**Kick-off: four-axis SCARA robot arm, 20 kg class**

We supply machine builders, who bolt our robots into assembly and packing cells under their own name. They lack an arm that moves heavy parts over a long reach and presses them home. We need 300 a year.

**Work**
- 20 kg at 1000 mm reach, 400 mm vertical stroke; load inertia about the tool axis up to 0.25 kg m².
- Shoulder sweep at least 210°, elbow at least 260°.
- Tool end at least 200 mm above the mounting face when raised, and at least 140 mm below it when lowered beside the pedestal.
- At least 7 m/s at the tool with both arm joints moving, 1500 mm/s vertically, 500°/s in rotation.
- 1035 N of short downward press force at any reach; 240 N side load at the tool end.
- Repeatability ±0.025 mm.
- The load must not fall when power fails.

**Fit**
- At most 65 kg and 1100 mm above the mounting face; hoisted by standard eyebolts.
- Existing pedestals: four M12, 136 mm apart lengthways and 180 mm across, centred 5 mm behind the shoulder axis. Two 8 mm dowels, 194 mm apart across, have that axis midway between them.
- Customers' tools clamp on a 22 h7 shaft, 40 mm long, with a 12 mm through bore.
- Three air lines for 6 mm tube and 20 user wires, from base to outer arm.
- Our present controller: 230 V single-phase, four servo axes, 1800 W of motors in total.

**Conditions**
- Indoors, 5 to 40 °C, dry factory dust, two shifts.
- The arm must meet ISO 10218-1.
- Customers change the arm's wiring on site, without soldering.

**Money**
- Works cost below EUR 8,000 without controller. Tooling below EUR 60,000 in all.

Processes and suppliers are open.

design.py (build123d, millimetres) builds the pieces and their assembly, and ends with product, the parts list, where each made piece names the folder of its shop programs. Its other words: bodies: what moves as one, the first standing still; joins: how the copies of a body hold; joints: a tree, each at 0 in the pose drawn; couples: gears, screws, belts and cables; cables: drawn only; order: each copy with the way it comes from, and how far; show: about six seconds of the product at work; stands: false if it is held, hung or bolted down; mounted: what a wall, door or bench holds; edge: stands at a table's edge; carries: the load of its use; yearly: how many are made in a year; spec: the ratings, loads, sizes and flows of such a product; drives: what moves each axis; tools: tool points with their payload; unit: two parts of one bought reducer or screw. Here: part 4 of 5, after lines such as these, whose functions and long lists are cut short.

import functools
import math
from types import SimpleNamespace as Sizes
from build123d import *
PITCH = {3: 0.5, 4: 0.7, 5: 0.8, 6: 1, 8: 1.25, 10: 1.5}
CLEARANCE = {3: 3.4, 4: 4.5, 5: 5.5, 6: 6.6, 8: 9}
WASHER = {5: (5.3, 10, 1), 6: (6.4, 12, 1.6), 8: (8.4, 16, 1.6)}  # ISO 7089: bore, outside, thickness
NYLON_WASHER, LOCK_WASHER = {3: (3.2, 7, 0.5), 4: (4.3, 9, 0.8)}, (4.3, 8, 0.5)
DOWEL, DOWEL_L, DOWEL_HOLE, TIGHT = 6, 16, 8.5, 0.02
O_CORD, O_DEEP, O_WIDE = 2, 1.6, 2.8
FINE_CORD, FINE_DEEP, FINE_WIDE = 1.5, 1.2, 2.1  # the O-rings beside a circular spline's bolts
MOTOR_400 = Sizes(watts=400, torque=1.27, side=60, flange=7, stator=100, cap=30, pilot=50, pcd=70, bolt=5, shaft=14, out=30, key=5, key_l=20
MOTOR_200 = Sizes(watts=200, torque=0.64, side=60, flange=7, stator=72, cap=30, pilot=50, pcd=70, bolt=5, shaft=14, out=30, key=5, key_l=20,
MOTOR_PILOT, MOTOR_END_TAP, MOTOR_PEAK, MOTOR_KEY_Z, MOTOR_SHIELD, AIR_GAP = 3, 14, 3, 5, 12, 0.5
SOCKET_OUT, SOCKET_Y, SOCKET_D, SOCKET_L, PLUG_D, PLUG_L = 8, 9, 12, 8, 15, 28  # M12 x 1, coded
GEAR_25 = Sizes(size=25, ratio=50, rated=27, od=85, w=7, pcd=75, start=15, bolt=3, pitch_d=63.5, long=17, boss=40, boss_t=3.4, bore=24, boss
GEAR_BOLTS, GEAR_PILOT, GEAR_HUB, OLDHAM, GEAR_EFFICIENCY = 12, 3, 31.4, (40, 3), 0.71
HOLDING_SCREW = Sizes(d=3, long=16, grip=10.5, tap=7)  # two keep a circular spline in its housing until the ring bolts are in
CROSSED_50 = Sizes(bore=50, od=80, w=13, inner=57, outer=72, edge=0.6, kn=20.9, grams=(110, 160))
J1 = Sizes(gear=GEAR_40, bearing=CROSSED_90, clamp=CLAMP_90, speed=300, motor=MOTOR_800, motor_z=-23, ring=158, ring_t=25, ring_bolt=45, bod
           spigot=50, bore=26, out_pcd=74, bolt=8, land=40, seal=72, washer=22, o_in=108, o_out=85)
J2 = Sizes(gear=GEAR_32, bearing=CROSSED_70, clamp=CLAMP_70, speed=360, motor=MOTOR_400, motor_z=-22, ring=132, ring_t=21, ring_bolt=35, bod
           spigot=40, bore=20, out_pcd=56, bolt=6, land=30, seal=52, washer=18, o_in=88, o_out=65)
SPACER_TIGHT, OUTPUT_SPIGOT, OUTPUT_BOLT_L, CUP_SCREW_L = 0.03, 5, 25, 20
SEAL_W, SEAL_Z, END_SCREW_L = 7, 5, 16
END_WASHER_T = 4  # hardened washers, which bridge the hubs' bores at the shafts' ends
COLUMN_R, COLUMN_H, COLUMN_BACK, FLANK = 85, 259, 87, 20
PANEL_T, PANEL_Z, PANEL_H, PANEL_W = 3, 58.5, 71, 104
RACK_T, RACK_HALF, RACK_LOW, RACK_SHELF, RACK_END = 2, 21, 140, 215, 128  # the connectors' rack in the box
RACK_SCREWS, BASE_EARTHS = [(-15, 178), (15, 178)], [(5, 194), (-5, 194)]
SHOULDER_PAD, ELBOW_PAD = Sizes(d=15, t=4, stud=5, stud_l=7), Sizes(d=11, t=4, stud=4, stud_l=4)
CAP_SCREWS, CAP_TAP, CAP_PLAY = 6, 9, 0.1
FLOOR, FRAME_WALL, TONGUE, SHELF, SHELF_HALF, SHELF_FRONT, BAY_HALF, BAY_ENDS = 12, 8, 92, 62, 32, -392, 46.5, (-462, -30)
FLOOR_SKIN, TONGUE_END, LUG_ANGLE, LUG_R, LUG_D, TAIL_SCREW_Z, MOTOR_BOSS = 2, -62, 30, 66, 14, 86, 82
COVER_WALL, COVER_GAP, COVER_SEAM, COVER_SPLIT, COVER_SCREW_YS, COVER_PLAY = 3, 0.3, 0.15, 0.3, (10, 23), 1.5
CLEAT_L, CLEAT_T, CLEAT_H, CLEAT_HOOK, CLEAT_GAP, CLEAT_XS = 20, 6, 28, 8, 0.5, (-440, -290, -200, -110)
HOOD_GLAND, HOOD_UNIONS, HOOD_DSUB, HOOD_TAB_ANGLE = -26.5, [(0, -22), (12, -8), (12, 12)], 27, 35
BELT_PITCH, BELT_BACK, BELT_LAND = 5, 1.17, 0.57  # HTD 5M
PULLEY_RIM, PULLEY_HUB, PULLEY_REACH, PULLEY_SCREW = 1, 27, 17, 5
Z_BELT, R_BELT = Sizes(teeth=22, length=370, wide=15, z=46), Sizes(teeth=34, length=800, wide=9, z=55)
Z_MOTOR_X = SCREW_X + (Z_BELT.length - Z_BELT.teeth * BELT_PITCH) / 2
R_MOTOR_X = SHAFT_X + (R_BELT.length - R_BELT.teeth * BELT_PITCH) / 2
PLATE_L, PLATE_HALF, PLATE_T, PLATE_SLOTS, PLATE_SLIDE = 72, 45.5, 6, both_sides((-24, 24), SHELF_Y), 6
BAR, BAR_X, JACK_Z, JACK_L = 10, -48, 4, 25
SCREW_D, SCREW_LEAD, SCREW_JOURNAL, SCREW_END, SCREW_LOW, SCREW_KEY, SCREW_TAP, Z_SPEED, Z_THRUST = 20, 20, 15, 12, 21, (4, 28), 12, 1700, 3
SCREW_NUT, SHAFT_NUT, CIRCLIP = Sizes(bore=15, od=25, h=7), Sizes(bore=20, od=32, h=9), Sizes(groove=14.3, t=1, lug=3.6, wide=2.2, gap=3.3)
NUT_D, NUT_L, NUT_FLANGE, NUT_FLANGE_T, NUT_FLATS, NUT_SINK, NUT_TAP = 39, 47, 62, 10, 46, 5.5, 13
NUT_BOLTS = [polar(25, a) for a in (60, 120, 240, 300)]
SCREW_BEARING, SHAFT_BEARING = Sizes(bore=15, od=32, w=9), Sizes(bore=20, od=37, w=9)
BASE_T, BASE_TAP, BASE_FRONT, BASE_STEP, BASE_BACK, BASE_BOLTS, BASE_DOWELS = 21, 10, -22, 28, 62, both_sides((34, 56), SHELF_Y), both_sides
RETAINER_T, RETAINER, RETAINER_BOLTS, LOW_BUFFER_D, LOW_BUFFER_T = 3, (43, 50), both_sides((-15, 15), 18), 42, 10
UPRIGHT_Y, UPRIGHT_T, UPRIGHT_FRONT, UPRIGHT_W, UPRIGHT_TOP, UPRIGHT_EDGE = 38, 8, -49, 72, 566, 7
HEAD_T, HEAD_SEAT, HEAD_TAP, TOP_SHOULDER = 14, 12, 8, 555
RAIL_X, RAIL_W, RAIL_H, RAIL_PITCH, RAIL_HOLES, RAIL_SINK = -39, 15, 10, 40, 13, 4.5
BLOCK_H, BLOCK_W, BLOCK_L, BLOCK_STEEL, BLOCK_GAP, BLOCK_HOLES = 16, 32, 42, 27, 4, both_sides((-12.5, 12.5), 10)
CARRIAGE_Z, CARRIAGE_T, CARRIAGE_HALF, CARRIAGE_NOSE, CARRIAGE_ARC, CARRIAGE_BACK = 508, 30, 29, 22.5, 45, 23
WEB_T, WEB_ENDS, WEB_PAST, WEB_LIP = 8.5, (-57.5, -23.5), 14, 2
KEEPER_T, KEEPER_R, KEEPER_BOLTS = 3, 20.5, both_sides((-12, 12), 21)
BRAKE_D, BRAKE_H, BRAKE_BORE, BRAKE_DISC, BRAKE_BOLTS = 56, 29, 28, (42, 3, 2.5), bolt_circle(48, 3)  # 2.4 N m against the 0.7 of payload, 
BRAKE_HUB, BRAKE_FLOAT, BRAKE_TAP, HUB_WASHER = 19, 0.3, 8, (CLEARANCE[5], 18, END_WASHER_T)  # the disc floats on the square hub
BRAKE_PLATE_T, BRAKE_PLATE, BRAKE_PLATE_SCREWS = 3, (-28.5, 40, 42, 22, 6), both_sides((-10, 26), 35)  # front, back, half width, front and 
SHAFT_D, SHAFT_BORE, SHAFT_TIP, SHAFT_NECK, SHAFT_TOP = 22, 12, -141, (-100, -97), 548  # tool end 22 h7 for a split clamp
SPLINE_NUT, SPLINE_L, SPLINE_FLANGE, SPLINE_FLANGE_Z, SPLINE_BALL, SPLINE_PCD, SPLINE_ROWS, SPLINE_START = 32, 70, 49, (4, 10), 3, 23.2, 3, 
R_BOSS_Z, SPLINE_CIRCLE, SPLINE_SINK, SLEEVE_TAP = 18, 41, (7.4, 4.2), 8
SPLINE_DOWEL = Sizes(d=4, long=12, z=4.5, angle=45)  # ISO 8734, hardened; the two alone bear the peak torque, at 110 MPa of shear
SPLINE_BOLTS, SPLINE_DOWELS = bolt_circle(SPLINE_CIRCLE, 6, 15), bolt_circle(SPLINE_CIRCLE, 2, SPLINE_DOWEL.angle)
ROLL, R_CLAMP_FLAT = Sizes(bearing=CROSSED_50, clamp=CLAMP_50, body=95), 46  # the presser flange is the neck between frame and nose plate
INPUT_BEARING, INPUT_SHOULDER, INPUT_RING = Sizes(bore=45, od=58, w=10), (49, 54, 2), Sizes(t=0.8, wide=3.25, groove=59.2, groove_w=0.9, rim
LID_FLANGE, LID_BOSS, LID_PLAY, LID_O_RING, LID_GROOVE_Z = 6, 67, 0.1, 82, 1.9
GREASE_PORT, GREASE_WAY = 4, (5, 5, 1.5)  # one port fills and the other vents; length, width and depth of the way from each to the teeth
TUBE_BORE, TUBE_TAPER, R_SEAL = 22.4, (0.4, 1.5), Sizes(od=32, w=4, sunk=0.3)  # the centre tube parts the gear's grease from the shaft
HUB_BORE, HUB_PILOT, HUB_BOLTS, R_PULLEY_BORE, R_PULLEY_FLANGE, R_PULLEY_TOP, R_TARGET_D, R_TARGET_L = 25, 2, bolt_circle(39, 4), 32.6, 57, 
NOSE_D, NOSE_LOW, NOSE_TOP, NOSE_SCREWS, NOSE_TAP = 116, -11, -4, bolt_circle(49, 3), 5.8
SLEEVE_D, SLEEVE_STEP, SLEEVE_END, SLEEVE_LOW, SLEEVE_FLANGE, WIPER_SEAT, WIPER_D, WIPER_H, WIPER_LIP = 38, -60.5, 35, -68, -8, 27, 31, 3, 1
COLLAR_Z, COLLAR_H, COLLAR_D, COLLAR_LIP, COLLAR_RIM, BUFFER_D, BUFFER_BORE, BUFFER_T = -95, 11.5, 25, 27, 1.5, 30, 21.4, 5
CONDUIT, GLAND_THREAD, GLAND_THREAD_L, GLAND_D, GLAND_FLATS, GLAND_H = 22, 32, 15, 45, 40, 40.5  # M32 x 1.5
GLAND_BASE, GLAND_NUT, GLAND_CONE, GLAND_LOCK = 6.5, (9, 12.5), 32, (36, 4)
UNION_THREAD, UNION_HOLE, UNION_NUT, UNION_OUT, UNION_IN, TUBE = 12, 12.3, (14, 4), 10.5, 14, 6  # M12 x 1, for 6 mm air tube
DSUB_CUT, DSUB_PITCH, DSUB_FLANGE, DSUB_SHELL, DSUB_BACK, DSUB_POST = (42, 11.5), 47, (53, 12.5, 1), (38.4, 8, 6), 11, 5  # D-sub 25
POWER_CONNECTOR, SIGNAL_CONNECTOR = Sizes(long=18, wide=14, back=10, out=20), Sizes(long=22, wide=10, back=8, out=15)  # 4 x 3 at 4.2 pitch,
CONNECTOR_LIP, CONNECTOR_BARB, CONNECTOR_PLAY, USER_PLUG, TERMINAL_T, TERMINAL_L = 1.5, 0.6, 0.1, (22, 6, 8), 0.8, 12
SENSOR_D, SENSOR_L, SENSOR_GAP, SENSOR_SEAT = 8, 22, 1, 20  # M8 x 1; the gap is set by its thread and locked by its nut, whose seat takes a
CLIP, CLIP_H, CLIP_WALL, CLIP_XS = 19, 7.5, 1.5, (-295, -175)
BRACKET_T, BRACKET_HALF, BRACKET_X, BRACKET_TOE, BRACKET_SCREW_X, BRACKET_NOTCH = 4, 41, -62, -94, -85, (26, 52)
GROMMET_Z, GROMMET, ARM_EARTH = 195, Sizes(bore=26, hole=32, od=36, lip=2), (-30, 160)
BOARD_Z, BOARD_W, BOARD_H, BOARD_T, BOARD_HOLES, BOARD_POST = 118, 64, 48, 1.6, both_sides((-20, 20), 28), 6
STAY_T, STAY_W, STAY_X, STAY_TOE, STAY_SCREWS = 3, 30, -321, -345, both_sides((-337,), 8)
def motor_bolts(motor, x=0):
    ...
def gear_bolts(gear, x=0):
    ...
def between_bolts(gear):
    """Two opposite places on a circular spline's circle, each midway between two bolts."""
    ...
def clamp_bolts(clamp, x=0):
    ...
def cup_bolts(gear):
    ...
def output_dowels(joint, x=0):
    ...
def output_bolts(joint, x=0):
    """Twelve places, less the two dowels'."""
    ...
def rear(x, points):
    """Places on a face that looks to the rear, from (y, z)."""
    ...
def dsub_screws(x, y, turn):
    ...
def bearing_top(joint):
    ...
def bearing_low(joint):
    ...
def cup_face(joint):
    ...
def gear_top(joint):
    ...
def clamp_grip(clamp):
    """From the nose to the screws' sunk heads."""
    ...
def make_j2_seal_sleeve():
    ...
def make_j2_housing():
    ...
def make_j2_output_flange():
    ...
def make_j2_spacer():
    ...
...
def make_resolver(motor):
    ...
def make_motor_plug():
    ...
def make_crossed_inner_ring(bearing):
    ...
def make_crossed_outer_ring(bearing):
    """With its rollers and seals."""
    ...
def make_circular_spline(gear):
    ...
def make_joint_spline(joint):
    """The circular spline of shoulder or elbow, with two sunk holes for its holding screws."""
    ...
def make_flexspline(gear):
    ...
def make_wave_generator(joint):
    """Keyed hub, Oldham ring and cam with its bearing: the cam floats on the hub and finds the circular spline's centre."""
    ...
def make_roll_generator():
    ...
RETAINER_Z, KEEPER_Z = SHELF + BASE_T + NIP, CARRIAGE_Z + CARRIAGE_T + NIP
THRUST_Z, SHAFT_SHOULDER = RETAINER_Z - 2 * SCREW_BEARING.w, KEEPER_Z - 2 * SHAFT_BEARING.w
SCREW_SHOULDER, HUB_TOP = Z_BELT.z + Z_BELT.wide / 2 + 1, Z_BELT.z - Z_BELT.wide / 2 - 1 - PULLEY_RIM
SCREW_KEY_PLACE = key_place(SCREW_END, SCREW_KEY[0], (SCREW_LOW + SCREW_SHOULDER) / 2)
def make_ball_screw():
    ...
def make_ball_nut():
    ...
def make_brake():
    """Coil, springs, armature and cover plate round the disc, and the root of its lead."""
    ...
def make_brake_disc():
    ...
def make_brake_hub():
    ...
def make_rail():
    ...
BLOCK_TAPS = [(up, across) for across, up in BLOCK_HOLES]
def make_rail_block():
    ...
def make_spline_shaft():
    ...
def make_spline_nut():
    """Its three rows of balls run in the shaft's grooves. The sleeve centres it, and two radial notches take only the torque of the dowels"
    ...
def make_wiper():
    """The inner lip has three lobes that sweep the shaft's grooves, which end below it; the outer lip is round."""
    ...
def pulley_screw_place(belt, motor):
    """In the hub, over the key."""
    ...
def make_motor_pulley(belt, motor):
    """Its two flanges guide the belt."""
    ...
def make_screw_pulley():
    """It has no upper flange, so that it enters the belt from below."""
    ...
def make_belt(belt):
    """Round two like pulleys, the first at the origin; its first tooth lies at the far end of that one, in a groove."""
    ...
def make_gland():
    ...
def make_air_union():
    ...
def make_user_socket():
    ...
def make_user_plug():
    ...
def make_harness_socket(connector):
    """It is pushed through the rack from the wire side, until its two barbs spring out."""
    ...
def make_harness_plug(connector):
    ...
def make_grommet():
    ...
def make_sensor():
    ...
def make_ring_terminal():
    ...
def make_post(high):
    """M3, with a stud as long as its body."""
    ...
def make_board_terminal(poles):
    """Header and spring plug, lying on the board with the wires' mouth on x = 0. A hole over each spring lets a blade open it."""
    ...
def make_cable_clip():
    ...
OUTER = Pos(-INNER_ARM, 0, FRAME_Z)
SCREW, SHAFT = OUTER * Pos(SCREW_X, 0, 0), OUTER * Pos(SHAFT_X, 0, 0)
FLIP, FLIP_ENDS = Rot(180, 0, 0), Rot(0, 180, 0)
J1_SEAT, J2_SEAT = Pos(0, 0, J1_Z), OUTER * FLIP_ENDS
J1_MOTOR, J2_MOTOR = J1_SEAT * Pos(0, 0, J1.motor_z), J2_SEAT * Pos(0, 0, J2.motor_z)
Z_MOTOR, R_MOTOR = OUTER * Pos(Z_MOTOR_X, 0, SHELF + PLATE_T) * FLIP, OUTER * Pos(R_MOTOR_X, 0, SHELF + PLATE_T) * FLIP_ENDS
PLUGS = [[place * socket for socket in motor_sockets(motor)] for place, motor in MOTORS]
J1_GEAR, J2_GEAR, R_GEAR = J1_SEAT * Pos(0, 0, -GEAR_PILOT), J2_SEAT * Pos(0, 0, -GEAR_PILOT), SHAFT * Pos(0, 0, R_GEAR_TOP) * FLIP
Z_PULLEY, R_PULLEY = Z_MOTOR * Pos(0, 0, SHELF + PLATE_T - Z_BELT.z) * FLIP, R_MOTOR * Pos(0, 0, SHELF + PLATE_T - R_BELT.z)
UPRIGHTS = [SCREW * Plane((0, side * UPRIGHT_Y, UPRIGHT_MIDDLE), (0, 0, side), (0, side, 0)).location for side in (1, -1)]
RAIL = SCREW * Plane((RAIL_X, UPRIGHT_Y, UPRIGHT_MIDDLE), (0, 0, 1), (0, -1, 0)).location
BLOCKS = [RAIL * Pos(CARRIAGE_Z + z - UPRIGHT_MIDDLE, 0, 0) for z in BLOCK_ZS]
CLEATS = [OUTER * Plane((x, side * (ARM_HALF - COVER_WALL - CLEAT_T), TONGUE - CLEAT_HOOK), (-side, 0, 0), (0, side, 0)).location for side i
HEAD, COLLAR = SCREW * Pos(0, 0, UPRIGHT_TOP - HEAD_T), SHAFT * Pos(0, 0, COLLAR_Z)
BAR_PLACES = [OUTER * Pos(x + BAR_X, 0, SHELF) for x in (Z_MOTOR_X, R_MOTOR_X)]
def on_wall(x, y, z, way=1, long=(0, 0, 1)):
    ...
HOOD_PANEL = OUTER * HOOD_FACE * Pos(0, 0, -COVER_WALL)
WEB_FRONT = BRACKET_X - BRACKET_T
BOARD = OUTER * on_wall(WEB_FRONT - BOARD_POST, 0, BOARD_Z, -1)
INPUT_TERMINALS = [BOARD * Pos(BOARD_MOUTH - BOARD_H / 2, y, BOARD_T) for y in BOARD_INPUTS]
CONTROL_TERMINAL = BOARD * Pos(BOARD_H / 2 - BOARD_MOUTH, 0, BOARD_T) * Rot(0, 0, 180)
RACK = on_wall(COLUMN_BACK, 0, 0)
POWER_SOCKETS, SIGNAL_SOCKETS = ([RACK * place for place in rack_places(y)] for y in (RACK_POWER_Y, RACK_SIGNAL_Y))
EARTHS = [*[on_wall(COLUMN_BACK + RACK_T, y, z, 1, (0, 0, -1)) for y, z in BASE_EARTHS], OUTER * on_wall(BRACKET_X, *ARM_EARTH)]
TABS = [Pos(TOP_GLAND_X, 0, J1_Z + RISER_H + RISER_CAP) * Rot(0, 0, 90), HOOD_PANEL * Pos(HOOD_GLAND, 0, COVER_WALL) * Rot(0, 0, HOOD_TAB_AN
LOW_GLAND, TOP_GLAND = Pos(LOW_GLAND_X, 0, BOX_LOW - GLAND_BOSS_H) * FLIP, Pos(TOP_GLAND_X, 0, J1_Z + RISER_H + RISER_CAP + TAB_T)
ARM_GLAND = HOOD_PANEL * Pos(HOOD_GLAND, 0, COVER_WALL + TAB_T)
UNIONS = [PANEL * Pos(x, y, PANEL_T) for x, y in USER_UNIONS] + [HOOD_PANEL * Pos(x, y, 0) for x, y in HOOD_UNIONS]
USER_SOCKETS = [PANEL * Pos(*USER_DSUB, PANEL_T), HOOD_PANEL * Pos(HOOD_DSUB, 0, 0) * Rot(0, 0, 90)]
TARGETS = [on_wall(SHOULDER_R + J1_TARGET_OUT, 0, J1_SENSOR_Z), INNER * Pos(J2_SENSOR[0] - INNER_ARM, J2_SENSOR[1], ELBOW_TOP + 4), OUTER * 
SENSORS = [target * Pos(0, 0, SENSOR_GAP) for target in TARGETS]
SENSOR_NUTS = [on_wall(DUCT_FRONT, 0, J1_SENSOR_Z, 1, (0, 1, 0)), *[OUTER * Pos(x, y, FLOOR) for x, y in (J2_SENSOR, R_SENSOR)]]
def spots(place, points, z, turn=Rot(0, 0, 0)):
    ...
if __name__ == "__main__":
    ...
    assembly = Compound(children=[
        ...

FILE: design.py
        J2_MOTOR * motor_key(J2.motor) * make_key(J2.motor.key, J2.motor.key_l),  # J2 key-1
        J2_MOTOR * Pos(0, 0, MOTOR_PILOT) * make_j2_seal_sleeve(),  # J2 seal sleeve-1
        J2_MOTOR * Pos(0, 0, SEAL_Z) * make_lip_seal(J2),  # J2 lip seal-1
        J2_GEAR * Pos(0, 0, -FINE_DEEP / 2) * make_o_ring(J2.o_in, FINE_CORD),  # J2 seat O-ring-1
        J2_GEAR * make_joint_spline(J2),  # J2 circular spline-1
        *[p * make_cap_screw(HOLDING_SCREW.d, HOLDING_SCREW.long) for p in spots(J2_SEAT, between_bolts(J2.gear), gear_top(J2) - HOLDING_SCREW.grip, FLIP)],  # J2 holding screw
        J2_GEAR * make_flexspline(J2.gear),  # J2 flexspline-1
        J2_GEAR * make_wave_generator(J2),  # J2 wave generator-1
        J2_SEAT * Pos(0, 0, gear_top(J2)) * make_washer(CLEARANCE[J2.motor.end], J2.washer, END_WASHER_T),  # J2 end washer-1
        J2_SEAT * Pos(0, 0, gear_top(J2) + END_WASHER_T) * make_cap_screw(J2.motor.end, END_SCREW_L),  # J2 end screw-1
        J2_SEAT * make_j2_housing(),  # J2 housing-1
        *[p * make_washer(*WASHER[J2.gear.bolt]) for p in spots(OUTER, gear_bolts(J2.gear), FLOOR)],  # J2 ring washer
        *[p * make_cap_screw(J2.gear.bolt, J2.ring_bolt) for p in spots(OUTER, gear_bolts(J2.gear), FLOOR + WASHER[J2.gear.bolt][2])],  # J2 ring bolt
        J2_SEAT * make_j2_output_flange(),  # J2 output flange-1
        *[p * make_cap_screw(J2.gear.boss_bolt, CUP_SCREW_L) for p in spots(J2_SEAT, cup_bolts(J2.gear), cup_face(J2) - J2.gear.boss_t, FLIP)],  # J2 cup screw
        J2_SEAT * Pos(0, 0, bearing_low(J2)) * make_crossed_inner_ring(J2.bearing),  # J2 bearing inner ring-1
        J2_SEAT * Pos(0, 0, bearing_low(J2)) * make_crossed_outer_ring(J2.bearing),  # J2 bearing outer ring-1
        J2_SEAT * Pos(0, 0, bearing_top(J2)) * make_j2_spacer(),  # J2 spacer-1
        J2_SEAT * Pos(0, 0, bearing_top(J2)) * make_j2_clamp_ring(),  # J2 clamp ring-1
        *[p * make_cap_screw(J2.clamp.screw, J2.clamp.long) for p in spots(J2_SEAT, clamp_bolts(J2.clamp), bearing_top(J2) + clamp_grip(J2.clamp))],  # J2 clamp screw
        J2_SEAT * Pos(0, 0, J2.face - O_DEEP / 2) * make_o_ring(J2.o_out),  # J2 output O-ring-1
        *[p * make_dowel(DOWEL, DOWEL_L) for p in spots(J2_SEAT, output_dowels(J2), J2.face - DOWEL_L / 2)],  # J2 dowel
        *[p * make_washer(*WASHER[J2.bolt]) for p in spots(J2_SEAT, output_bolts(J2), J2.face + J2.web)],  # J2 output washer
        *[p * make_cap_screw(J2.bolt, OUTPUT_BOLT_L) for p in spots(J2_SEAT, output_bolts(J2), J2.face + J2.web + WASHER[J2.bolt][2])],  # J2 output bolt

        OUTER * make_frame(),  # Outer arm frame-1
        *[OUTER * Pos(x, 0, SHELF) * make_motor_plate() for x in (Z_MOTOR_X, R_MOTOR_X)],  # Motor plate
        *[p * make_washer(*WASHER[5]) for p in spots(OUTER, PLATE_SCREWS, SHELF + PLATE_T)],  # Plate washer
        *[p * make_cap_screw(5, 16) for p in spots(OUTER, PLATE_SCREWS, SHELF + PLATE_T + 1)],  # Plate screw
        *[p * make_tension_bar() for p in BAR_PLACES],  # Tension bar
        *[p * make_cap_screw(5, 20) for p in spots(OUTER, BAR_SCREWS, SHELF + BAR)],  # Bar screw
        *[p * on_wall(-BAR_X - PLATE_L / 2 - JACK_L, 0, JACK_Z, -1, (0, 1, 0)) * make_jack_screw() for p in BAR_PLACES],  # Tension screw
        *[p * on_wall(-BAR / 2, 0, JACK_Z, -1, (0, 1, 0)) * make_nut(4, 7, 3.2) for p in BAR_PLACES],  # Tension nut

        Z_MOTOR * make_stator(MOTOR_400),  # Z stator-1
        Z_MOTOR * make_rotor(MOTOR_400),  # Z rotor-1
        Z_MOTOR * make_resolver(MOTOR_400),  # Z resolver-1
        *[p * make_cap_screw(5, 12) for p in spots(Z_MOTOR, motor_bolts(MOTOR_400), -MOTOR_400.flange, FLIP)],  # Z motor screw
        Z_MOTOR * motor_key(MOTOR_400) * make_key(MOTOR_400.key, MOTOR_400.key_l),  # Z key-1
        Z_PULLEY * make_motor_pulley(Z_BELT, MOTOR_400),  # Z motor pulley-1
        Z_PULLEY * pulley_screw_place(Z_BELT, MOTOR_400) * make_set_screw(PULLEY_SCREW, PULLEY_SCREW),  # Z set screw-1
        SCREW * Pos(0, 0, Z_BELT.z) * make_belt(Z_BELT),  # Z belt-1
        SCREW * Pos(0, 0, Z_BELT.z) * make_screw_pulley(),  # Screw pulley-1
        SCREW * SCREW_KEY_PLACE * make_key(*SCREW_KEY),  # Screw key-1
        SCREW * make_brake_hub(),  # Z brake hub-1
        SCREW * Pos(0, 0, SCREW_LOW - 1) * FLIP * make_washer(*HUB_WASHER),  # Hub washer-1
        SCREW * Pos(0, 0, SCREW_LOW - 1 - HUB_WASHER[2]) * FLIP * make_cap_screw(5, 12),  # Hub screw-1
        SCREW * make_brake(),  # Z brake-1
        SCREW * make_brake_disc(),  # Z brake disc-1
        SCREW * make_brake_plate(),  # Brake plate-1
        *[p * make_sunk_screw(3, 10) for p in spots(SCREW, BRAKE_BOLTS, 0, FLIP)],  # Brake screw
        *[p * make_sunk_screw(4, 12) for p in spots(SCREW, BRAKE_PLATE_SCREWS, 0, FLIP)],  # Brake plate screw
        SCREW * make_ball_screw(),  # Ball screw-1
        SCREW * make_ball_nut(),  # Ball nut-1
        SCREW * Pos(0, 0, SHELF) * make_screw_base(),  # Screw base-1
        *[p * make_cap_screw(6, 35) for p in spots(SCREW, BASE_BOLTS, SHELF + BASE_T)],  # Screw base bolt
        *[p * make_dowel(DOWEL, DOWEL_L) for p in spots(SCREW, BASE_DOWELS, SHELF - DOWEL_L / 2)],  # Screw base dowel
        *[SCREW * Pos(0, 0, THRUST_Z + k * SCREW_BEARING.w) * make_inner_ring(SCREW_BEARING) for k in range(2)],  # Thrust bearing inner ring
        *[SCREW * Pos(0, 0, THRUST_Z + k * SCREW_BEARING.w) * make_outer_ring(SCREW_BEARING) for k in range(2)],  # Thrust bearing outer ring
        SCREW * Pos(0, 0, THRUST_Z) * FLIP * make_lock_nut(SCREW_NUT),  # Screw lock nut-1
        SCREW * Pos(0, 0, RETAINER_Z) * make_screw_retainer(),  # Screw retainer-1
        *[p * make_sunk_screw(4, 12) for p in spots(SCREW, RETAINER_BOLTS, RETAINER_Z + RETAINER_T)],  # Retainer screw
        SCREW * Pos(0, 0, RETAINER_Z + RETAINER_T) * make_lower_buffer(),  # Lower buffer-1
        *[p * make_upright() for p in UPRIGHTS],  # Upright
        *[p * Pos(x, y, UPRIGHT_T - 5) * make_cap_screw(5, 16) for p in UPRIGHTS for x, y in UPRIGHT_HOLES],  # Upright screw
        *[p * Pos(x, y, -DOWEL_L / 2) * make_dowel(DOWEL, DOWEL_L) for p in UPRIGHTS for x, y in UPRIGHT_PINS],  # Upright dowel
        HEAD * make_screw_head(),  # Screw head-1
        SCREW * Pos(0, 0, TOP_SHOULDER) * make_inner_ring(SCREW_BEARING),  # Top bearing inner ring-1
        SCREW * Pos(0, 0, TOP_SHOULDER) * make_outer_ring(SCREW_BEARING),  # Top bearing outer ring-1
        SCREW * Pos(0, 0, TOP_SHOULDER + SCREW_BEARING.w) * make_circlip(),  # Circlip-1
        RAIL * make_rail(),  # Guide rail-1
        *[p * make_rail_block() for p in BLOCKS],  # Guide block
        *[RAIL * Pos(x, 0, RAIL_H - RAIL_SINK) * make_cap_screw(3, 12) for x in RAIL_SCREWS],  # Rail screw
        SCREW * Pos(0, 0, CARRIAGE_Z) * make_carriage(),  # Carriage-1
        *[p * make_cap_screw(3, 12) for block in BLOCKS for p in spots(block, BLOCK_TAPS, BLOCK_H + WEB_T)],  # Block screw
        *[p * make_cap_screw(5, 16) for p in spots(SCREW, NUT_BOLTS, CARRIAGE_Z - NUT_FLANGE_T + NUT_SINK, FLIP)],  # Ball nut screw
        *[SHAFT * Pos(0, 0, SHAFT_SHOULDER + k * SHAFT_BEARING.w) * make_inner_ring(SHAFT_BEARING) for k in range(2)],  # Shaft bearing inner ring
        *[SHAFT * Pos(0, 0, SHAFT_SHOULDER + k * SHAFT_BEARING.w) * make_outer_ring(SHAFT_BEARING) for k in range(2)],  # Shaft bearing outer ring
        SHAFT * Pos(0, 0, KEEPER_Z) * make_bearing_keeper(),  # Bearing keeper-1
        *[p * make_cap_screw(3, 10) for p in spots(SHAFT, KEEPER_BOLTS, KEEPER_Z + KEEPER_T)],  # Keeper screw

        R_MOTOR * make_stator(MOTOR_200),  # R stator-1
        R_MOTOR * make_rotor(MOTOR_200),  # R rotor-1
        R_MOTOR * make_resolver(MOTOR_200),  # R resolver-1
        *[p * make_cap_screw(5, 12) for p in spots(R_MOTOR, motor_bolts(MOTOR_200), -MOTOR_200.flange, FLIP)],  # R motor screw
        R_MOTOR * motor_key(MOTOR_200) * make_key(MOTOR_200.key, MOTOR_200.key_l),  # R key-1
        R_PULLEY * make_motor_pulley(R_BELT, MOTOR_200),  # R motor pulley-1
        R_PULLEY * pulley_screw_place(R_BELT, MOTOR_200) * make_set_screw(PULLEY_SCREW, PULLEY_SCREW),  # R set screw-1
        SHAFT * Pos(0, 0, R_BELT.z) * make_belt(R_BELT),  # R belt-1
        SHAFT * make_roll_pulley(),  # Roll pulley-1
        *[p * make_cap_screw(3, 30) for p in spots(SHAFT, HUB_BOLTS, R_PULLEY_TOP)],  # Roll pulley screw
        SHAFT * make_roll_hub(),  # Roll hub-1
        SHAFT * Pos(0, 0, R_SEAL_Z) * make_roll_seal(),  # R lip seal-1
        SHAFT * Pos(0, 0, INPUT_Z) * make_inner_ring(INPUT_BEARING),  # Input bearing inner ring-1
        SHAFT * Pos(0, 0, INPUT_Z) * make_outer_ring(INPUT_BEARING),  # Input bearing outer ring-1
        SHAFT * Pos(0, 0, INPUT_TOP) * make_retaining_ring(),  # Input retaining ring-1
        SHAFT * make_roll_lid(),  # Roll lid-1

        SHAFT * Pos(0, 0, LID_GROOVE[1] + FINE_WIDE / 2) * make_o_ring(LID_O_RING, FINE_CORD),  # Roll lid O-ring-1
        *[p * make_button_screw(GREASE_PORT, 5) for p in spots(SHAFT, GREASE_PORTS, LID_FACE)],  # Grease plug
        *[p * make_cap_screw(3, 20) for p in spots(SHAFT, gear_bolts(GEAR_25), LID_FACE)],  # R reducer screw
        R_GEAR * make_circular_spline(GEAR_25),  # R circular spline-1
        R_GEAR * make_roll_generator(),  # R wave generator-1
        R_GEAR * make_flexspline(GEAR_25),  # R flexspline-1
        *[p * make_cap_screw(4, 10) for p in spots(SHAFT, cup_bolts(GEAR_25), R_BOSS_Z + GEAR_25.boss_t)],  # R cup screw
        SHAFT * make_roll_output_flange(),  # R output flange-1
        *[p * make_cap_screw(4, 16) for p in spots(SHAFT, SPLINE_BOLTS, R_BOSS_Z - SPLINE_SINK[1])],  # Spline nut screw
        *[p * make_dowel(SPLINE_DOWEL.d, SPLINE_DOWEL.long) for p in spots(SHAFT, SPLINE_DOWELS, SPLINE_DOWEL.z)],  # Spline nut dowel
        SHAFT * Pos(0, 0, R_BEARING_LOW) * make_crossed_inner_ring(CROSSED_50),  # R bearing inner ring-1
        SHAFT * Pos(0, 0, R_BEARING_LOW) * make_crossed_outer_ring(CROSSED_50),  # R bearing outer ring-1
        SHAFT * Pos(0, 0, R_BEARING_LOW) * FLIP * make_roll_clamp_ring(),  # R clamp ring-1
        *[p * make_cap_screw(ROLL.clamp.screw, ROLL.clamp.long) for p in spots(SHAFT, clamp_bolts(ROLL.clamp), R_BEARING_LOW - clamp_grip(ROLL.clamp), FLIP)],  # R clamp screw
        SHAFT * make_spline_shaft(),  # Spline shaft-1
        SHAFT * make_spline_nut(),  # Spline nut-1
        SHAFT * Pos(0, 0, KEEPER_Z) * make_lock_nut(SHAFT_NUT),  # Shaft lock nut-1
        SHAFT * make_output_sleeve(),  # Output sleeve-1
        SHAFT * make_nose_plate(),  # Nose plate-1
        *[p * make_sunk_screw(3, 8) for p in spots(SHAFT, NOSE_SCREWS, NOSE_LOW, FLIP)],  # Nose screw
        TARGETS[2] * FLIP * make_dowel(R_TARGET_D, R_TARGET_L),  # R target-1
        SHAFT * Pos(0, 0, SLEEVE_LOW) * make_wiper(),  # Wiper-1
        COLLAR * make_shaft_collar(),  # Shaft collar-1
        *[COLLAR * p * make_button_screw(4, 6) for p in COLLAR_SCREWS],  # Collar screw
        COLLAR * Pos(0, 0, COLLAR_H) * make_buffer(),  # Buffer-1
        HEAD * Pos(0, 0, -BUFFER_T) * make_buffer(),  # Buffer-2

        OUTER * make_harness_bracket(),  # Harness bracket-1
        *[p * make_cap_screw(5, 16) for p in spots(OUTER, BRACKET_SCREWS, SHELF + BRACKET_T)],  # Bracket screw
        OUTER * make_hood_stay(),  # Hood stay-1
        *[p * make_cap_screw(4, 10) for p in spots(OUTER, STAY_SCREWS, SHELF + BASE_T + STAY_T)],  # Stay screw
        OUTER * make_hood(),  # Hood-1
        OUTER * make_hood_end(),  # Hood end-1
        *[OUTER * p * make_washer(*NYLON_WASHER[3]) for p in HOOD_PLACES],  # Hood washer
        *[OUTER * p * Pos(0, 0, NYLON_WASHER[3][2]) * make_button_screw(3, 8) for p in HOOD_PLACES],  # Hood screw
        OUTER * make_far_cover(),  # Far cover-1
        OUTER * make_near_cover(),  # Near cover-1
        *[p * make_cover_cleat() for p in CLEATS],  # Cover cleat
        *[OUTER * p * make_washer(*NYLON_WASHER[4]) for p in TOWER_SCREWS + TAIL_PLACES],  # Cover washer
        *[OUTER * p * Pos(0, 0, NYLON_WASHER[4][2]) * make_button_screw(4, 10) for p in TOWER_SCREWS + TAIL_PLACES],  # Cover screw

        *[p * make_gland() for p in (LOW_GLAND, TOP_GLAND, ARM_GLAND)],  # Gland
        HOOD_PANEL * Pos(HOOD_GLAND, 0, 0) * make_washer(GLAND_THREAD + 0.5, GLAND_D - 1, COVER_WALL),  # Gland washer-1
        HOOD_PANEL * Pos(HOOD_GLAND, 0, -BRACKET_T) * FLIP * make_nut(GLAND_THREAD, *GLAND_LOCK),  # Gland nut-1
        *[p * make_tie_tab() for p in TABS],  # Tie tab
        *[p * make_air_union() for p in UNIONS],  # Air union
        *[p * Pos(0, 0, -t) * FLIP * make_nut(UNION_THREAD, *UNION_NUT) for p, t in zip(UNIONS, [PANEL_T] * 3 + [BRACKET_T] * 3)],  # Union nut
        *[p * make_user_socket() for p in USER_SOCKETS],  # User socket
        *[p * make_user_plug() for p in USER_SOCKETS],  # User plug
        *[p * Pos(x, y, DSUB_FLANGE[2]) * make_post(DSUB_POST) for p in USER_SOCKETS for x, y in dsub_screws(0, 0, 0)],  # Jack post
        RACK * make_connector_rack(),  # Connector rack-1
        *[p * make_button_screw(4, 8) for p in rear(COLUMN_BACK + RACK_T, RACK_SCREWS)],  # Rack screw
        *[p * make_harness_socket(POWER_CONNECTOR) for p in POWER_SOCKETS],  # Motor line socket
        *[p * make_harness_plug(POWER_CONNECTOR) for p in POWER_SOCKETS],  # Motor line plug
        *[p * make_harness_socket(SIGNAL_CONNECTOR) for p in SIGNAL_SOCKETS],  # Signal socket
        *[p * make_harness_plug(SIGNAL_CONNECTOR) for p in SIGNAL_SOCKETS],  # Signal plug
        OUTER * on_wall(WEB_FRONT, 0, GROMMET_Z) * make_grommet(),  # Grommet-1
        *[p * make_ring_terminal() for p in EARTHS],  # Earth terminal
        *[p * Pos(0, 0, TERMINAL_T) * make_washer(*LOCK_WASHER) for p in EARTHS],  # Earth washer
        *[p * Pos(0, 0, TERMINAL_T + LOCK_WASHER[2]) * make_button_screw(4, 10) for p in EARTHS],  # Earth screw
        *[power * make_motor_plug() for power, _ in PLUGS],  # Power plug
        *[signal * make_motor_plug() for _, signal in PLUGS],  # Resolver plug
        *[p * make_sensor() for p in SENSORS],  # Origin sensor
        *[p * make_nut(SENSOR_D, 13, 4) for p in SENSOR_NUTS],  # Sensor nut
        BOARD * make_sensor_board(),  # Sensor board-1
        *[p * make_board_terminal(3) for p in INPUT_TERMINALS],  # Input terminal
        CONTROL_TERMINAL * make_board_terminal(6),  # Control terminal-1
        *[p * make_post(BOARD_POST) for p in spots(BOARD, BOARD_HOLES, -BOARD_POST)],  # Standoff
        *[p * make_button_screw(3, 5) for p in spots(BOARD, BOARD_HOLES, BOARD_T)],  # Board screw
        *[OUTER * Pos(x, 0, FLOOR + FLOOR_SKIN) * make_cable_clip() for x in CLIP_XS],  # Cable clip
    ])


# The product

PAINT, SHELL, ALLOY, BLACK, ZINC = "#bebeb4 paint", "#bebeb4 plastic", "aluminium", "blackened steel", "zinc steel"
CAST, PLATE, STEEL, SHEET, MILD, RUBBER = "aluminium A356", "aluminium 6061-T6", "steel C45", "steel DC01", "mild steel S235", "rubber NBR"  # the foundry delivers its castings in the T6 temper
ABOVE, BELOW, REAR, FRONT, FAR, NEAR = [0, 0, 1], [0, 0, -1], [1, 0, 0], [-1, 0, 0], [0, 1, 0], [0, -1, 0]


def point(place, x=0, y=0, z=0):
    return [round(v, 3) for v in (place * Pos(x, y, z)).position]


def way(place, x=0, y=0, z=1):
    return [round(a - b, 4) for a, b in zip((place * Pos(x, y, z)).position, place.position)]


def made(folder, material, finish):
    return {"folder": folder, "material": material, "finish": finish}


def bought(name, material, finish, grams, threads=(), **more):
    return {"bought": name, "material": material, "finish": finish, "grams": grams, **({"threads": list(threads)} if threads else {}), **more}


def thread(d, place, length, pitch=None, male=False):
    """From the place, downward."""
    return {"male": male, "d": d, "pitch": pitch or PITCH[d], "from": point(place), "to": point(place, z=-length)}


def taps(d, points, z, length, turn=Rot(0, 0, 0)):
    return [thread(d, place, length) for place in spots(Pos(0, 0, 0), points, z, turn)]


def motor_pieces(axis, motor):
    name = f"AC servo motor {motor.watts} W 200 V, {motor.torque} N m, 3000 rpm rated, 6000 at most, with resolver and thermal protector"
    sockets = [thread(SOCKET_D, place * Pos(0, 0, SOCKET_L), SOCKET_L, 1, True) for place in motor_sockets(motor)]
    return {f"{axis} stator": bought(name, "steel", "black paint", motor.grams[0], sockets),
            f"{axis} rotor": bought(name, "steel", "ground steel", motor.grams[1], taps(motor.end, [(0, 0)], motor.out, MOTOR_END_TAP)),
            f"{axis} resolver": bought(name, "aluminium", "dark grey paint", motor.grams[2]),
            f"{axis} key": bought(f"motor shaft key {motor.key} x {motor.key} x {motor.key_l}, round ends", STEEL, "bright steel", round(motor.key**2 * motor.key_l * 0.0074, 1))}


def gear_pieces(axis, gear, kind, threads=()):
    name = f"strain wave reducer, {kind.format(f'{gear.size}, {gear.ratio} to 1, {gear.rated} N m')}"
    parts = zip(("circular spline", "flexspline", "wave generator"), ("cast iron", "alloy steel", "bearing steel"), gear.grams, ((), (), threads))
    return {f"{axis} {part}": bought(name, material, "ground steel", grams, tapped_holes) for part, material, grams, tapped_holes in parts}


def crossed_pieces(axis, bearing):
    name = f"crossed roller bearing {bearing.bore} x {bearing.od} x {bearing.w}, split outer ring, {bearing.kn} kN, sealed"
    return {f"{axis} bearing {side} ring": bought(name, "bearing steel", "ground steel", grams) for side, grams in zip(("inner", "outer"), bearing.grams)}


def end_washer(screw, d):
    grams = round(0.00785 * math.pi / 4 * (d**2 - CLEARANCE[screw] ** 2) * END_WASHER_T, 1)
    return bought(f"thick hardened washer M{screw}, {CLEARANCE[screw]} x {d} x {END_WASHER_T}, 300 HV", "hardened steel, 300 HV", BLACK, grams)


def joint_pieces(axis, joint):
    kind, end = f"cup component set {{}}, with Oldham coupling, hub bored {joint.motor.shaft}, boss for M{joint.gear.boss_bolt}", joint.motor.end
    own = (("seal sleeve", "ground steel"), ("housing", "nickel"), ("output flange", "bright steel"), ("spacer", "ground steel"), ("clamp ring", ZINC))
    return {**motor_pieces(axis, joint.motor), **gear_pieces(axis, joint.gear, kind), **crossed_pieces(axis, joint.bearing),
            **{f"{axis} {part}": made(f"{axis} {part}".lower().replace(" ", "_"), STEEL, finish) for part, finish in own},
            f"{axis} end washer": end_washer(end, joint.washer),
            f"{axis} lip seal": bought(f"rotary shaft seal {joint.land} x {joint.seal} x {SEAL_W}, type A, fkm", "rubber FKM", "black rubber", joint.seal // 2),
            f"{axis} seat O-ring": {"bought": f"ORING {joint.o_in}x{FINE_CORD}"}, f"{axis} output O-ring": {"bought": f"ORING {joint.o_out}x{O_CORD}"}}


def pulley(belt, shaft, grams, motor=None):
    screw = [thread(PULLEY_SCREW, pulley_screw_place(belt, motor), PULLEY_SCREW)] if motor else []
    return bought(f"timing pulley HTD 5M, {belt.teeth} teeth, {belt.wide} mm belt, bore {shaft}, keyway{'' if motor else ', one flange'}", "aluminium 6061", ALLOY, grams, screw)


def timing_belt(belt):
    return bought(f"timing belt round-tooth 5 mm, {belt.wide} wide, endless, {belt.length} long, {belt.length // BELT_PITCH} teeth", "rubber", "black rubber", round(belt.wide * belt.length / 295), flexible=True)


def lock_nut(nut, grams):
    return bought(f"slotted shaft lock nut M{nut.bore}x1, self-locking", "steel", BLACK, grams, [thread(nut.bore, Pos(0, 0, nut.h), nut.h, 1)])


def post(name, finish, high):
    return bought(f"{name} M3 x {high}, with stud", "brass", finish, high / 4, [thread(3, Pos(0, 0, 0), high, male=True), thread(3, Pos(0, 0, high), high - 1.5)])


def stop_pad(pad):
    return bought(f"urethane stop pad {pad.d} x {pad.t} on a steel stud M{pad.stud}", "rubber", "#c9c5b0 rubber", 3, [thread(pad.stud, Pos(0, 0, 0), pad.stud_l, male=True)])


STANDARD = {
    "ISO4762 M8x25": ["Flange bolt", "J1 output bolt"], "ISO4762 M8x20": ["J1 cup screw"],
    "ISO4762 M6x45": ["J1 ring bolt"], "ISO4762 M6x35": ["Screw base bolt"], "ISO4762 M6x30": ["Shoulder stop bolt", "Elbow stop bolt"], "ISO4762 M6x25": ["J2 output bolt"], "ISO4762 M6x20": ["J2 cup screw"],
    "ISO4762 M6x16": ["J1 motor screw", "J1 end screw"],
    "ISO4762 M5x80": ["Riser bolt"], "ISO4762 M5x35": ["J2 ring bolt"], "ISO4762 M5x20": ["Bar screw"],
    "ISO4762 M5x16": ["J2 motor screw", "J2 end screw", "Plate screw", "Upright screw", "Ball nut screw", "Bracket screw"], "ISO4762 M5x12": ["Z motor screw", "R motor screw", "Hub screw"],
    "ISO4762 M4x16": ["Spline nut screw"], "ISO4762 M4x12": ["J1 clamp screw", "J2 clamp screw"], "ISO4762 M4x10": ["R cup screw", "Stay screw"], "ISO4762 M4x8": ["J2 target"],
    "ISO4762 M3x30": ["Roll pulley screw"], "ISO4762 M3x20": ["R reducer screw"], "ISO4762 M3x16": ["J1 holding screw", "J2 holding screw"], "ISO4762 M3x12": ["Rail screw", "Block screw"],
    "ISO4762 M3x10": ["Keeper screw", "R clamp screw"],
    "ISO7380 M4x10": ["Panel screw", "Cover screw", "Earth screw"], "ISO7380 M4x8": ["Floor screw", "Lid screw", "Rack screw"], "ISO7380 M4x6": ["Collar screw"], "ISO7380 M4x5": ["Grease plug"],
    "ISO7380 M3x8": ["Hood screw"], "ISO7380 M3x5": ["Board screw"],
    "ISO10642 M4x12": ["Retainer screw", "Brake plate screw"], "ISO10642 M3x10": ["Shoulder cap screw", "Elbow cap screw", "Brake screw"], "ISO10642 M3x8": ["Nose screw"],
    "ISO4026 M5x5": ["Z set screw", "R set screw"], "ISO4017 M4x25": ["Tension screw"], "ISO4032 M4": ["Tension nut"], "ISO4035 M8x1": ["Sensor nut"],
    "ISO7089 M8": ["J1 output washer"], "ISO7089 M6": ["J1 ring washer", "J2 output washer"], "ISO7089 M5": ["J2 ring washer", "Plate washer"], "NYLON M4": ["Cover washer"], "NYLON M3": ["Hood washer"],
    "ISO2338 6x16": ["Column dowel", "J1 dowel", "J2 dowel", "Screw base dowel", "Upright dowel"], "ISO2338 5x10": ["J1 target"], "ISO2338 4x8": ["R target"],
    "ORING 92x2": ["Shoulder cap O-ring"], "ORING 100x2": ["Elbow cap O-ring"], "ORING 82x1.5": ["Roll lid O-ring"], "BEARING 6002": ["Top bearing inner ring", "Top bearing outer ring"],
}
BALL_SCREW = f"ball screw and nut {SCREW_D} x {SCREW_LEAD}, ground, high-speed nut with end deflectors, d n 130000, ends machined, 11.1 kN"
BALL_SPLINE = f"ball spline {SHAFT_D}, hollow shaft with long flanged nut, ends machined, flange with two ground drive notches"
GUIDE, BRAKE = f"profile rail and two carriages miniature 15, standard, {UPRIGHT_L:g} long, 4.61 kN", f"spring-applied holding brake 2.4 N m, 24 V 10 W, {BRAKE_D} x {BRAKE_H}, with square hub, bore {SCREW_END}"
THRUST, HEAD_PAIR, INPUT = "angular contact ball bearing 7002, 15 x 32 x 9", "angular contact ball bearing 7904, 20 x 37 x 9", "double-row angular contact ball bearing 3809, 45 x 58 x 10, sealed"
POWER_PAIR, SIGNAL_PAIR = "snap-in power connector 12-pole, 4.2 pitch, 600 V 9 A, keyed and latched", "snap-in signal connector 36-pole, 50 V 1 A, keyed and latched"
USER_PAIR = "D-sub 25 socket, 30 V 1.5 A, with a latched 20-pole plug at its back"

PIECES = {
    "Column": made("column", CAST, PAINT), "Top flange": made("top_flange", PLATE, PAINT), "Riser": made("riser", PLATE, PAINT), "Riser cap": made("riser_cap", PLATE, PAINT),
    "Floor plate": made("floor_plate", SHEET, ZINC), "Box lid": made("box_lid", SHEET, PAINT), "User panel": made("user_panel", SHEET, PAINT), "Shoulder stop": made("shoulder_stop", STEEL, ZINC),
    "Inner arm": made("inner_arm", CAST, PAINT), "Shoulder cap": made("shoulder_cap", PLATE, PAINT), "Elbow cap": made("elbow_cap", PLATE, PAINT), "Core plug": made("core_plug", PLATE, ALLOY),
    "Elbow stop": made("elbow_stop", STEEL, ZINC), "Outer arm frame": made("frame", CAST, PAINT), "Motor plate": made("motor_plate", MILD, ZINC), "Tension bar": made("tension_bar", MILD, ZINC),
    "Screw base": made("screw_base", PLATE, ALLOY), "Screw retainer": made("screw_retainer", MILD, ZINC), "Upright": made("upright", PLATE, ALLOY), "Screw head": made("screw_head", PLATE, ALLOY),
    "Carriage": made("carriage", PLATE, ALLOY), "Bearing keeper": made("bearing_keeper", MILD, ZINC), "Roll pulley": made("roll_pulley", PLATE, ALLOY),
    "Roll hub": made("roll_hub", STEEL, "bright steel"), "Roll lid": made("roll_lid", STEEL, ZINC), "R output flange": made("r_output_flange", STEEL, "bright steel"), "R clamp ring": made("r_clamp_ring", STEEL, ZINC),
    "Brake plate": made("brake_plate", MILD, ZINC), "Lower buffer": made("lower_buffer", RUBBER, "#c9c5b0 rubber"), "Connector rack": made("connector_rack", SHEET, ZINC),
    "Output sleeve": made("output_sleeve", STEEL, "nickel"), "Nose plate": made("nose_plate", PLATE, ALLOY), "Shaft collar": made("shaft_collar", STEEL, "nickel"), "Buffer": made("buffer", RUBBER, "#c9c5b0 rubber"),
    "Far cover": made("far_cover", "ABS", SHELL), "Near cover": made("near_cover", "ABS", SHELL), "Hood": made("hood", "ABS", SHELL), "Hood end": made("hood_end", "ABS", SHELL),
    "Cover cleat": made("cover_cleat", "ABS", SHELL),
    "Harness bracket": made("harness_bracket", MILD, ZINC), "Hood stay": made("hood_stay", MILD, ZINC), "Tie tab": made("tie_tab", MILD, ZINC), "Sensor board": made("sensor_board", "FR4", "green plastic"),
    **joint_pieces("J1", J1), **joint_pieces("J2", J2), **motor_pieces("Z", MOTOR_400), **motor_pieces("R", MOTOR_200),
    **{name: {"bought": size} for size, names in STANDARD.items() for name in names},
    **gear_pieces("R", GEAR_25, "flat cup component set {}, large bore", taps(3, HUB_BOLTS, GEAR_25.w - 0.3, GEAR_25.w - 0.3)), **crossed_pieces("R", CROSSED_50),
    "Input bearing inner ring": bought(INPUT, "bearing steel", "ground steel", 21), "Input bearing outer ring": bought(INPUT, "bearing steel", "ground steel", 34),
    "Input retaining ring": bought(f"single-turn spiral retaining ring for bore {INPUT_BEARING.od} x {INPUT_RING.t}, groove {INPUT_RING.groove} x {INPUT_RING.groove_w}", "spring steel", "blackened spring steel", 3.6, flexible=True),
    "R lip seal": bought(f"slim rotary shaft seal {GEAR_25.bore} x {R_SEAL.od} x {R_SEAL.w}, fkm", "rubber FKM", "black rubber", 2),
    "Ball screw": bought(BALL_SCREW, "hardened shaft steel", "ground steel", 1250, [thread(SCREW_JOURNAL, Pos(0, 0, THRUST_Z + 1), THRUST_Z + 1 - SCREW_SHOULDER, 1, True), *taps(5, [(0, 0)], SCREW_LOW, SCREW_TAP, FLIP)]),
    "Ball nut": bought(BALL_SCREW, "bearing steel", "ground steel", 410),
    "Spline shaft": bought(BALL_SPLINE, "hardened shaft steel", "ground steel", 1380, [thread(SHAFT_NUT.bore, Pos(0, 0, SHAFT_TOP), SHAFT_TOP - KEEPER_Z + 1, 1, True),
                           *[thread(4, Pos(0, 0, COLLAR_Z) * place * Pos(0, 0, (SHAFT_D - COLLAR_D) / 2), (SHAFT_D - SHAFT_BORE) / 2) for place in COLLAR_SCREWS]]),
    "Spline nut": bought(BALL_SPLINE, "bearing steel", "ground steel", 300),
    "Spline nut dowel": bought(f"hardened dowel pin {SPLINE_DOWEL.d} m6 x {SPLINE_DOWEL.long}, steel, ISO 8734", "hardened steel, 60 HRC", "ground steel", 1.18),
    "Guide rail": bought(GUIDE, "bearing steel", "ground steel", 535), "Guide block": bought(GUIDE, "bearing steel", "ground steel", 59, taps(3, BLOCK_TAPS, BLOCK_H, 4.5)),
    "Z brake": bought(BRAKE, "steel", BLACK, 370, taps(3, BRAKE_BOLTS, BRAKE_PLATE_T, BRAKE_TAP, FLIP)), "Z brake disc": bought(BRAKE, "steel", "bright steel", 20), "Z brake hub": bought(BRAKE, "steel", "bright steel", 30),
    "Hub washer": end_washer(5, HUB_WASHER[1]),
    "Thrust bearing inner ring": bought(THRUST, "bearing steel", "ground steel", 10), "Thrust bearing outer ring": bought(THRUST, "bearing steel", "ground steel", 24),
    "Shaft bearing inner ring": bought(HEAD_PAIR, "bearing steel", "ground steel", 12), "Shaft bearing outer ring": bought(HEAD_PAIR, "bearing steel", "ground steel", 26),
    "Screw lock nut": lock_nut(SCREW_NUT, 15), "Shaft lock nut": lock_nut(SHAFT_NUT, 30),
    "Circlip": bought("shaft circlip DIN 471 15 x 1, groove 14.3 x 1.1", "spring steel", "blackened spring steel", 0.7, flexible=True),
    "Screw key": bought(f"parallel key DIN6885 A 4 x 4 x {SCREW_KEY[1]}, steel C45", STEEL, "bright steel", 3.4),
    "Z motor pulley": pulley(Z_BELT, MOTOR_400.shaft, 45, MOTOR_400), "Screw pulley": pulley(Z_BELT, SCREW_END, 36), "R motor pulley": pulley(R_BELT, MOTOR_200.shaft, 80, MOTOR_200),
    "Z belt": timing_belt(Z_BELT), "R belt": timing_belt(R_BELT), "Shoulder pad": stop_pad(SHOULDER_PAD), "Elbow pad": stop_pad(ELBOW_PAD),
    "Wiper": bought(f"spline shaft wiper {SHAFT_D} x {WIPER_SEAT}, flanged, lip shaped to the {SPLINE_ROWS} grooves, nbr", "rubber NBR", "#c9c5b0 rubber", 2),
    "Gland": bought("swivel conduit gland M32x1.5 with strain relief, for 22 mm", "brass", "nickel", 170, [thread(GLAND_THREAD, Pos(0, 0, 0), GLAND_THREAD_L, 1.5, True)]),
    "Gland nut": bought("hex lock nut M32x1.5, 36 across flats, 4 high", "brass", "nickel", 12, [thread(GLAND_THREAD, Pos(0, 0, GLAND_LOCK[1]), GLAND_LOCK[1], 1.5)]),
    "Gland washer": bought("sealing washer M32, 3 thick, nylon", "PA6", "white plastic", 2.4),
    "Air union": bought("push-in bulkhead union M12x1 for 6 mm tube, reducing to 4 mm inside", "brass", "nickel", 14, [thread(UNION_THREAD, Pos(0, 0, 0), UNION_IN, 1, True)]),
    "Union nut": bought("hex lock nut M12x1, 14 across flats, 4 high", "brass", "nickel", 2, [thread(UNION_THREAD, Pos(0, 0, UNION_NUT[1]), UNION_NUT[1], 1)]),
    "Cable clip": bought("self-adhesive cable clip 19 x 19, nylon", "PA6", "white plastic", 0.9),
    "Input terminal": bought("plug-in spring terminal 3-pole, 2.5 pitch, for 0.14 to 0.5 mm2, coded, with board header", "PA6", "white plastic", 1.5),
    "Control terminal": bought("plug-in spring terminal 6-pole, 2.5 pitch, for 0.14 to 0.5 mm2, coded, with board header", "PA6", "white plastic", 2.5),
    "User socket": bought(USER_PAIR, "steel", "tin", 14), "User plug": bought(USER_PAIR, "PA6", "white plastic", 1.5),
    "Motor line socket": bought(POWER_PAIR, "PA6", "white plastic", 6), "Motor line plug": bought(POWER_PAIR, "PA6", "white plastic", 5),
    "Signal socket": bought(SIGNAL_PAIR, "PA6", "black plastic", 4), "Signal plug": bought(SIGNAL_PAIR, "PA6", "grey plastic", 3),
    "Grommet": bought(f"open rubber grommet, bore {GROMMET.bore}, for a {GROMMET.hole} mm hole in {BRACKET_T} mm sheet", "rubber", "black rubber", 4),
    "Earth washer": bought("serrated lock washer DIN6798 A M4, 8 x 0.5", "spring steel", ZINC, 0.15),
    "Power plug": bought("motor plug M12 S-coded, 3 + earth, 630 V 16 A", "PA6", "orange plastic", 14, [thread(SOCKET_D, Pos(0, 0, SOCKET_L), SOCKET_L, 1)]),
    "Resolver plug": bought("signal plug M12 A-coded, 8-pole, shielded", "PA6", "green plastic", 14, [thread(SOCKET_D, Pos(0, 0, SOCKET_L), SOCKET_L, 1)]),
    "Origin sensor": bought("inductive proximity sensor M8x1, flush, 2 mm, 24 V 10 mA, 3-wire NPN", "stainless steel", "nickel", 10, [thread(SENSOR_D, Pos(0, 0, SENSOR_L), SENSOR_L, 1, True)]),
    "Earth terminal": bought("crimp ring terminal M4, bare, 1.5-2.5 mm2", "copper, tinned", "tin", 0.7),
    "Standoff": post("brass board post", "brass", BOARD_POST), "Jack post": post("D-sub jack post", "nickel", DSUB_POST),
}


def copies(name, last, first=1):
    return [f"{name}-{k}" for k in range(first, last + 1)]


def one(*names):
    return [f"{name}-1" for name in names]


def of(axis, *parts):
    return one(*[f"{axis} {part}" for part in parts])


def rotor_body(axis):
    return of(axis, "rotor", "key", "seal sleeve", "wave generator", "end washer", "end screw")


def output_body(axis):
    return (of(axis, "output flange", "flexspline", "bearing inner ring", "spacer", "output O-ring", "target") + copies(f"{axis} cup screw", 8) + copies(f"{axis} dowel", 2)
            + copies(f"{axis} output washer", OUTPUT_BOLTS) + copies(f"{axis} output bolt", OUTPUT_BOLTS))

OUTPUT_BOLTS, FAR_CLEATS, NEAR_CLEATS = len(output_bolts(J1)), copies("Cover cleat", len(CLEAT_XS)), copies("Cover cleat", len(CLEATS), len(CLEAT_XS) + 1)
BASE_DOWEL_COPIES, HEAD_DOWEL_COPIES = [[f"Upright dowel-{k}" for k in numbers] for numbers in ((1, 2, 7, 8), (3, 4, 5, 6))]
BODIES = {
    "base": one("Column"),
    "shoulder rotor": rotor_body("J1"),
    "inner arm": one("Inner arm", "Shoulder cap", "Shoulder cap O-ring", "Elbow cap", "Elbow cap O-ring", "Core plug", "Elbow stop") + output_body("J1") + output_body("J2")
    + copies("Shoulder cap screw", CAP_SCREWS) + copies("Elbow cap screw", CAP_SCREWS) + copies("Elbow stop bolt", 2) + copies("Elbow pad", 2),
    "elbow rotor": rotor_body("J2"),
    "outer arm": one("Outer arm frame", "Z brake", "Brake plate", "Z belt", "R belt", "Screw base", "Screw retainer", "Lower buffer", "Screw head", "Top bearing outer ring", "Guide rail", "Roll lid",
                     "Roll lid O-ring", "Input bearing outer ring", "Input retaining ring", "Harness bracket", "Grommet", "Hood stay", "Hood", "Hood end", "Far cover", "Near cover", "Gland washer", "Gland nut", "Sensor board", "Control terminal")
    + of("J2", "stator", "resolver", "lip seal", "seat O-ring", "circular spline", "housing", "bearing outer ring", "clamp ring") + of("Z", "stator", "resolver")
    + of("R", "stator", "resolver", "circular spline", "bearing outer ring", "clamp ring") + FAR_CLEATS + NEAR_CLEATS
    + [copy for name, *span in (
        ("J2 motor screw", 4), ("J2 ring washer", GEAR_BOLTS), ("J2 ring bolt", GEAR_BOLTS), ("J2 holding screw", 2), ("J2 clamp screw", J2.clamp.count), ("Motor plate", 2), ("Plate washer", 8), ("Plate screw", 8), ("Tension bar", 2),
        ("Bar screw", 4), ("Tension screw", 2), ("Tension nut", 2), ("Z motor screw", 4), ("R motor screw", 4), ("Brake screw", 3), ("Brake plate screw", 4), ("Screw base bolt", 4), ("Screw base dowel", 2),
        ("Thrust bearing outer ring", 2), ("Retainer screw", 4), ("Upright", 2), ("Upright screw", 8), ("Upright dowel", 8), ("Rail screw", RAIL_HOLES), ("R reducer screw", GEAR_BOLTS),
        ("Grease plug", 2), ("R clamp screw", ROLL.clamp.count), ("Bracket screw", 2), ("Stay screw", 2), ("Hood washer", 5), ("Hood screw", 5), ("Cover washer", 6), ("Cover screw", 6), ("Gland", 3, 3), ("Tie tab", 2, 2),
        ("Air union", 6, 4), ("User socket", 2, 2), ("User plug", 2, 2), ("Jack post", 4, 3), ("Earth terminal", 3, 3), ("Earth washer", 3, 3), ("Earth screw", 3, 3), ("Power plug", 4, 2),
        ("Resolver plug", 4, 2), ("Origin sensor", 3, 2), ("Sensor nut", 3, 2), ("Standoff", 4), ("Input terminal", 3), ("Board screw", 4), ("Buffer", 2, 2), ("Union nut", 6, 4), ("Cable clip", 2)) for copy in copies(name, *span)],
    "lift rotor": of("Z", "rotor", "key", "motor pulley", "set screw"),
    "ball screw": one("Ball screw", "Screw pulley", "Screw key", "Z brake disc", "Z brake hub", "Hub washer", "Hub screw", "Screw lock nut", "Top bearing inner ring", "Circlip") + copies("Thrust bearing inner ring", 2),
    "carriage": one("Carriage", "Ball nut", "Bearing keeper") + copies("Guide block", 2) + copies("Block screw", 8) + copies("Ball nut screw", 4) + copies("Keeper screw", 4) + copies("Shaft bearing outer ring", 2),
    "tool shaft": one("Spline shaft", "Shaft lock nut", "Shaft collar", "Buffer") + copies("Collar screw", 2) + copies("Shaft bearing inner ring", 2),
    "sleeve": one("Output sleeve", "Spline nut", "Nose plate", "Wiper") + of("R", "output flange", "flexspline", "bearing inner ring", "target") + copies("R cup screw", GEAR_25.boss_bolts)
    + copies("Spline nut screw", 6) + copies("Spline nut dowel", 2) + copies("Nose screw", 3),
    "roll input": one("Roll pulley", "Roll hub", "Input bearing inner ring", "R wave generator", "R lip seal") + copies("Roll pulley screw", 4),
    "roll rotor": of("R", "rotor", "key", "motor pulley", "set screw"),
}


def hinge(name, on, moves, place, reach=None):
    return {"name": name, "type": "hinge", "on": on, "moves": moves, "at": point(place), "axis": ABOVE, **({"range": [-reach, reach]} if reach else {})}


def put(names, side=None, travel=None):
    return {"put": names, **({"from": side, "travel": travel} if side else {})}


def group(name, steps, side, travel):
    return [{"group": name, "steps": steps}, put([f"@{name}"], side, travel)]


def bearing(name, k, side, travel):
    return put([f"{name} bearing inner ring-{k}", f"{name} bearing outer ring-{k}"], side, travel)


def motor_steps(axis, out, back):
    """The motor goes on the seat that looks the way out. Seal sleeve and wave generator find its key in the open, and are screwed fast."""
    plugs = [f"{kind} plug-{1 if axis == 'J1' else 2}" for kind in ("Power", "Resolver")]
    return [*group(f"{axis} motor", [put(of(axis, "stator", "rotor", "resolver")), put(of(axis, "key"), REAR if axis == "J1" else FRONT, 10), put(plugs, back, 15)], back, 110),
            put(copies(f"{axis} motor screw", 4), back, 25), put(of(axis, "seal sleeve"), out, 40), put(of(axis, "wave generator"), out, 40), put(of(axis, "end washer"), out, 15), put(of(axis, "end screw"), out, 25)]


def reducer_steps(axis, joint, out, back, reach):
    """On the bench the circular spline goes over the cup while that is round, with the teeth in view. The wave generator enters last:
    the unit is put over it while the motor turns slowly, and is bolted crosswise from the motor's side."""
    output = [put(of(axis, "output flange")), bearing(axis, 1, out, 35), put(of(axis, "spacer"), out, 20), put(copies(f"{axis} dowel", 2), out, 15), put(of(axis, "flexspline"), back, 15),
              put(copies(f"{axis} cup screw", 8), back, 60)]
    unit = [put(of(axis, "housing")), *group(f"{axis} output", output, out, 80), put(of(axis, "clamp ring"), out, 20), put(copies(f"{axis} clamp screw", joint.clamp.count), out, 25),
            put(of(axis, "circular spline"), back, 25), put(copies(f"{axis} holding screw", 2), back, 25)]
    return [put(of(axis, "seat O-ring"), out, 30), *group(f"{axis} reducer", unit, out, 40), put(copies(f"{axis} ring washer", GEAR_BOLTS), back, reach), put(copies(f"{axis} ring bolt", GEAR_BOLTS), back, reach),
            put(of(axis, "output O-ring"), out, 15)]


def belt_motor_steps(axis, k, side):
    """The belt is looped between the pulley's flanges on the bench, and comes down with its motor."""
    drive = [put(of(axis, "stator", "rotor", "resolver")), put(of(axis, "key"), side, 10), put([f"Motor plate-{k}"], BELOW, 40), put(copies(f"{axis} motor screw", 4), ABOVE, 20),
             put(of(axis, "motor pulley"), BELOW, 35), put(of(axis, "set screw"), side, 12), {"put": of(axis, "belt"), "in_place": "opened"}]
    return [*group(f"{axis} drive", drive, ABOVE, 70), put(copies("Plate washer", 4 * k, 4 * k - 3), ABOVE, 10), put(copies("Plate screw", 4 * k, 4 * k - 3), ABOVE, 25),
            *group(f"{axis} tensioner", [put([f"Tension screw-{k}"]), put([f"Tension nut-{k}"], REAR, 25), put([f"Tension bar-{k}"], REAR, 25)], ABOVE, 40), put(copies("Bar screw", 2 * k, 2 * k - 1), ABOVE, 30)]


def dowel_steps(dowels):
    return [put(dowels[:2], FAR, 15), put(dowels[2:], NEAR, 15)]


HOOD_UP, HOOD_DOWN = way(HOOD_PANEL), way(HOOD_PANEL, z=-1)
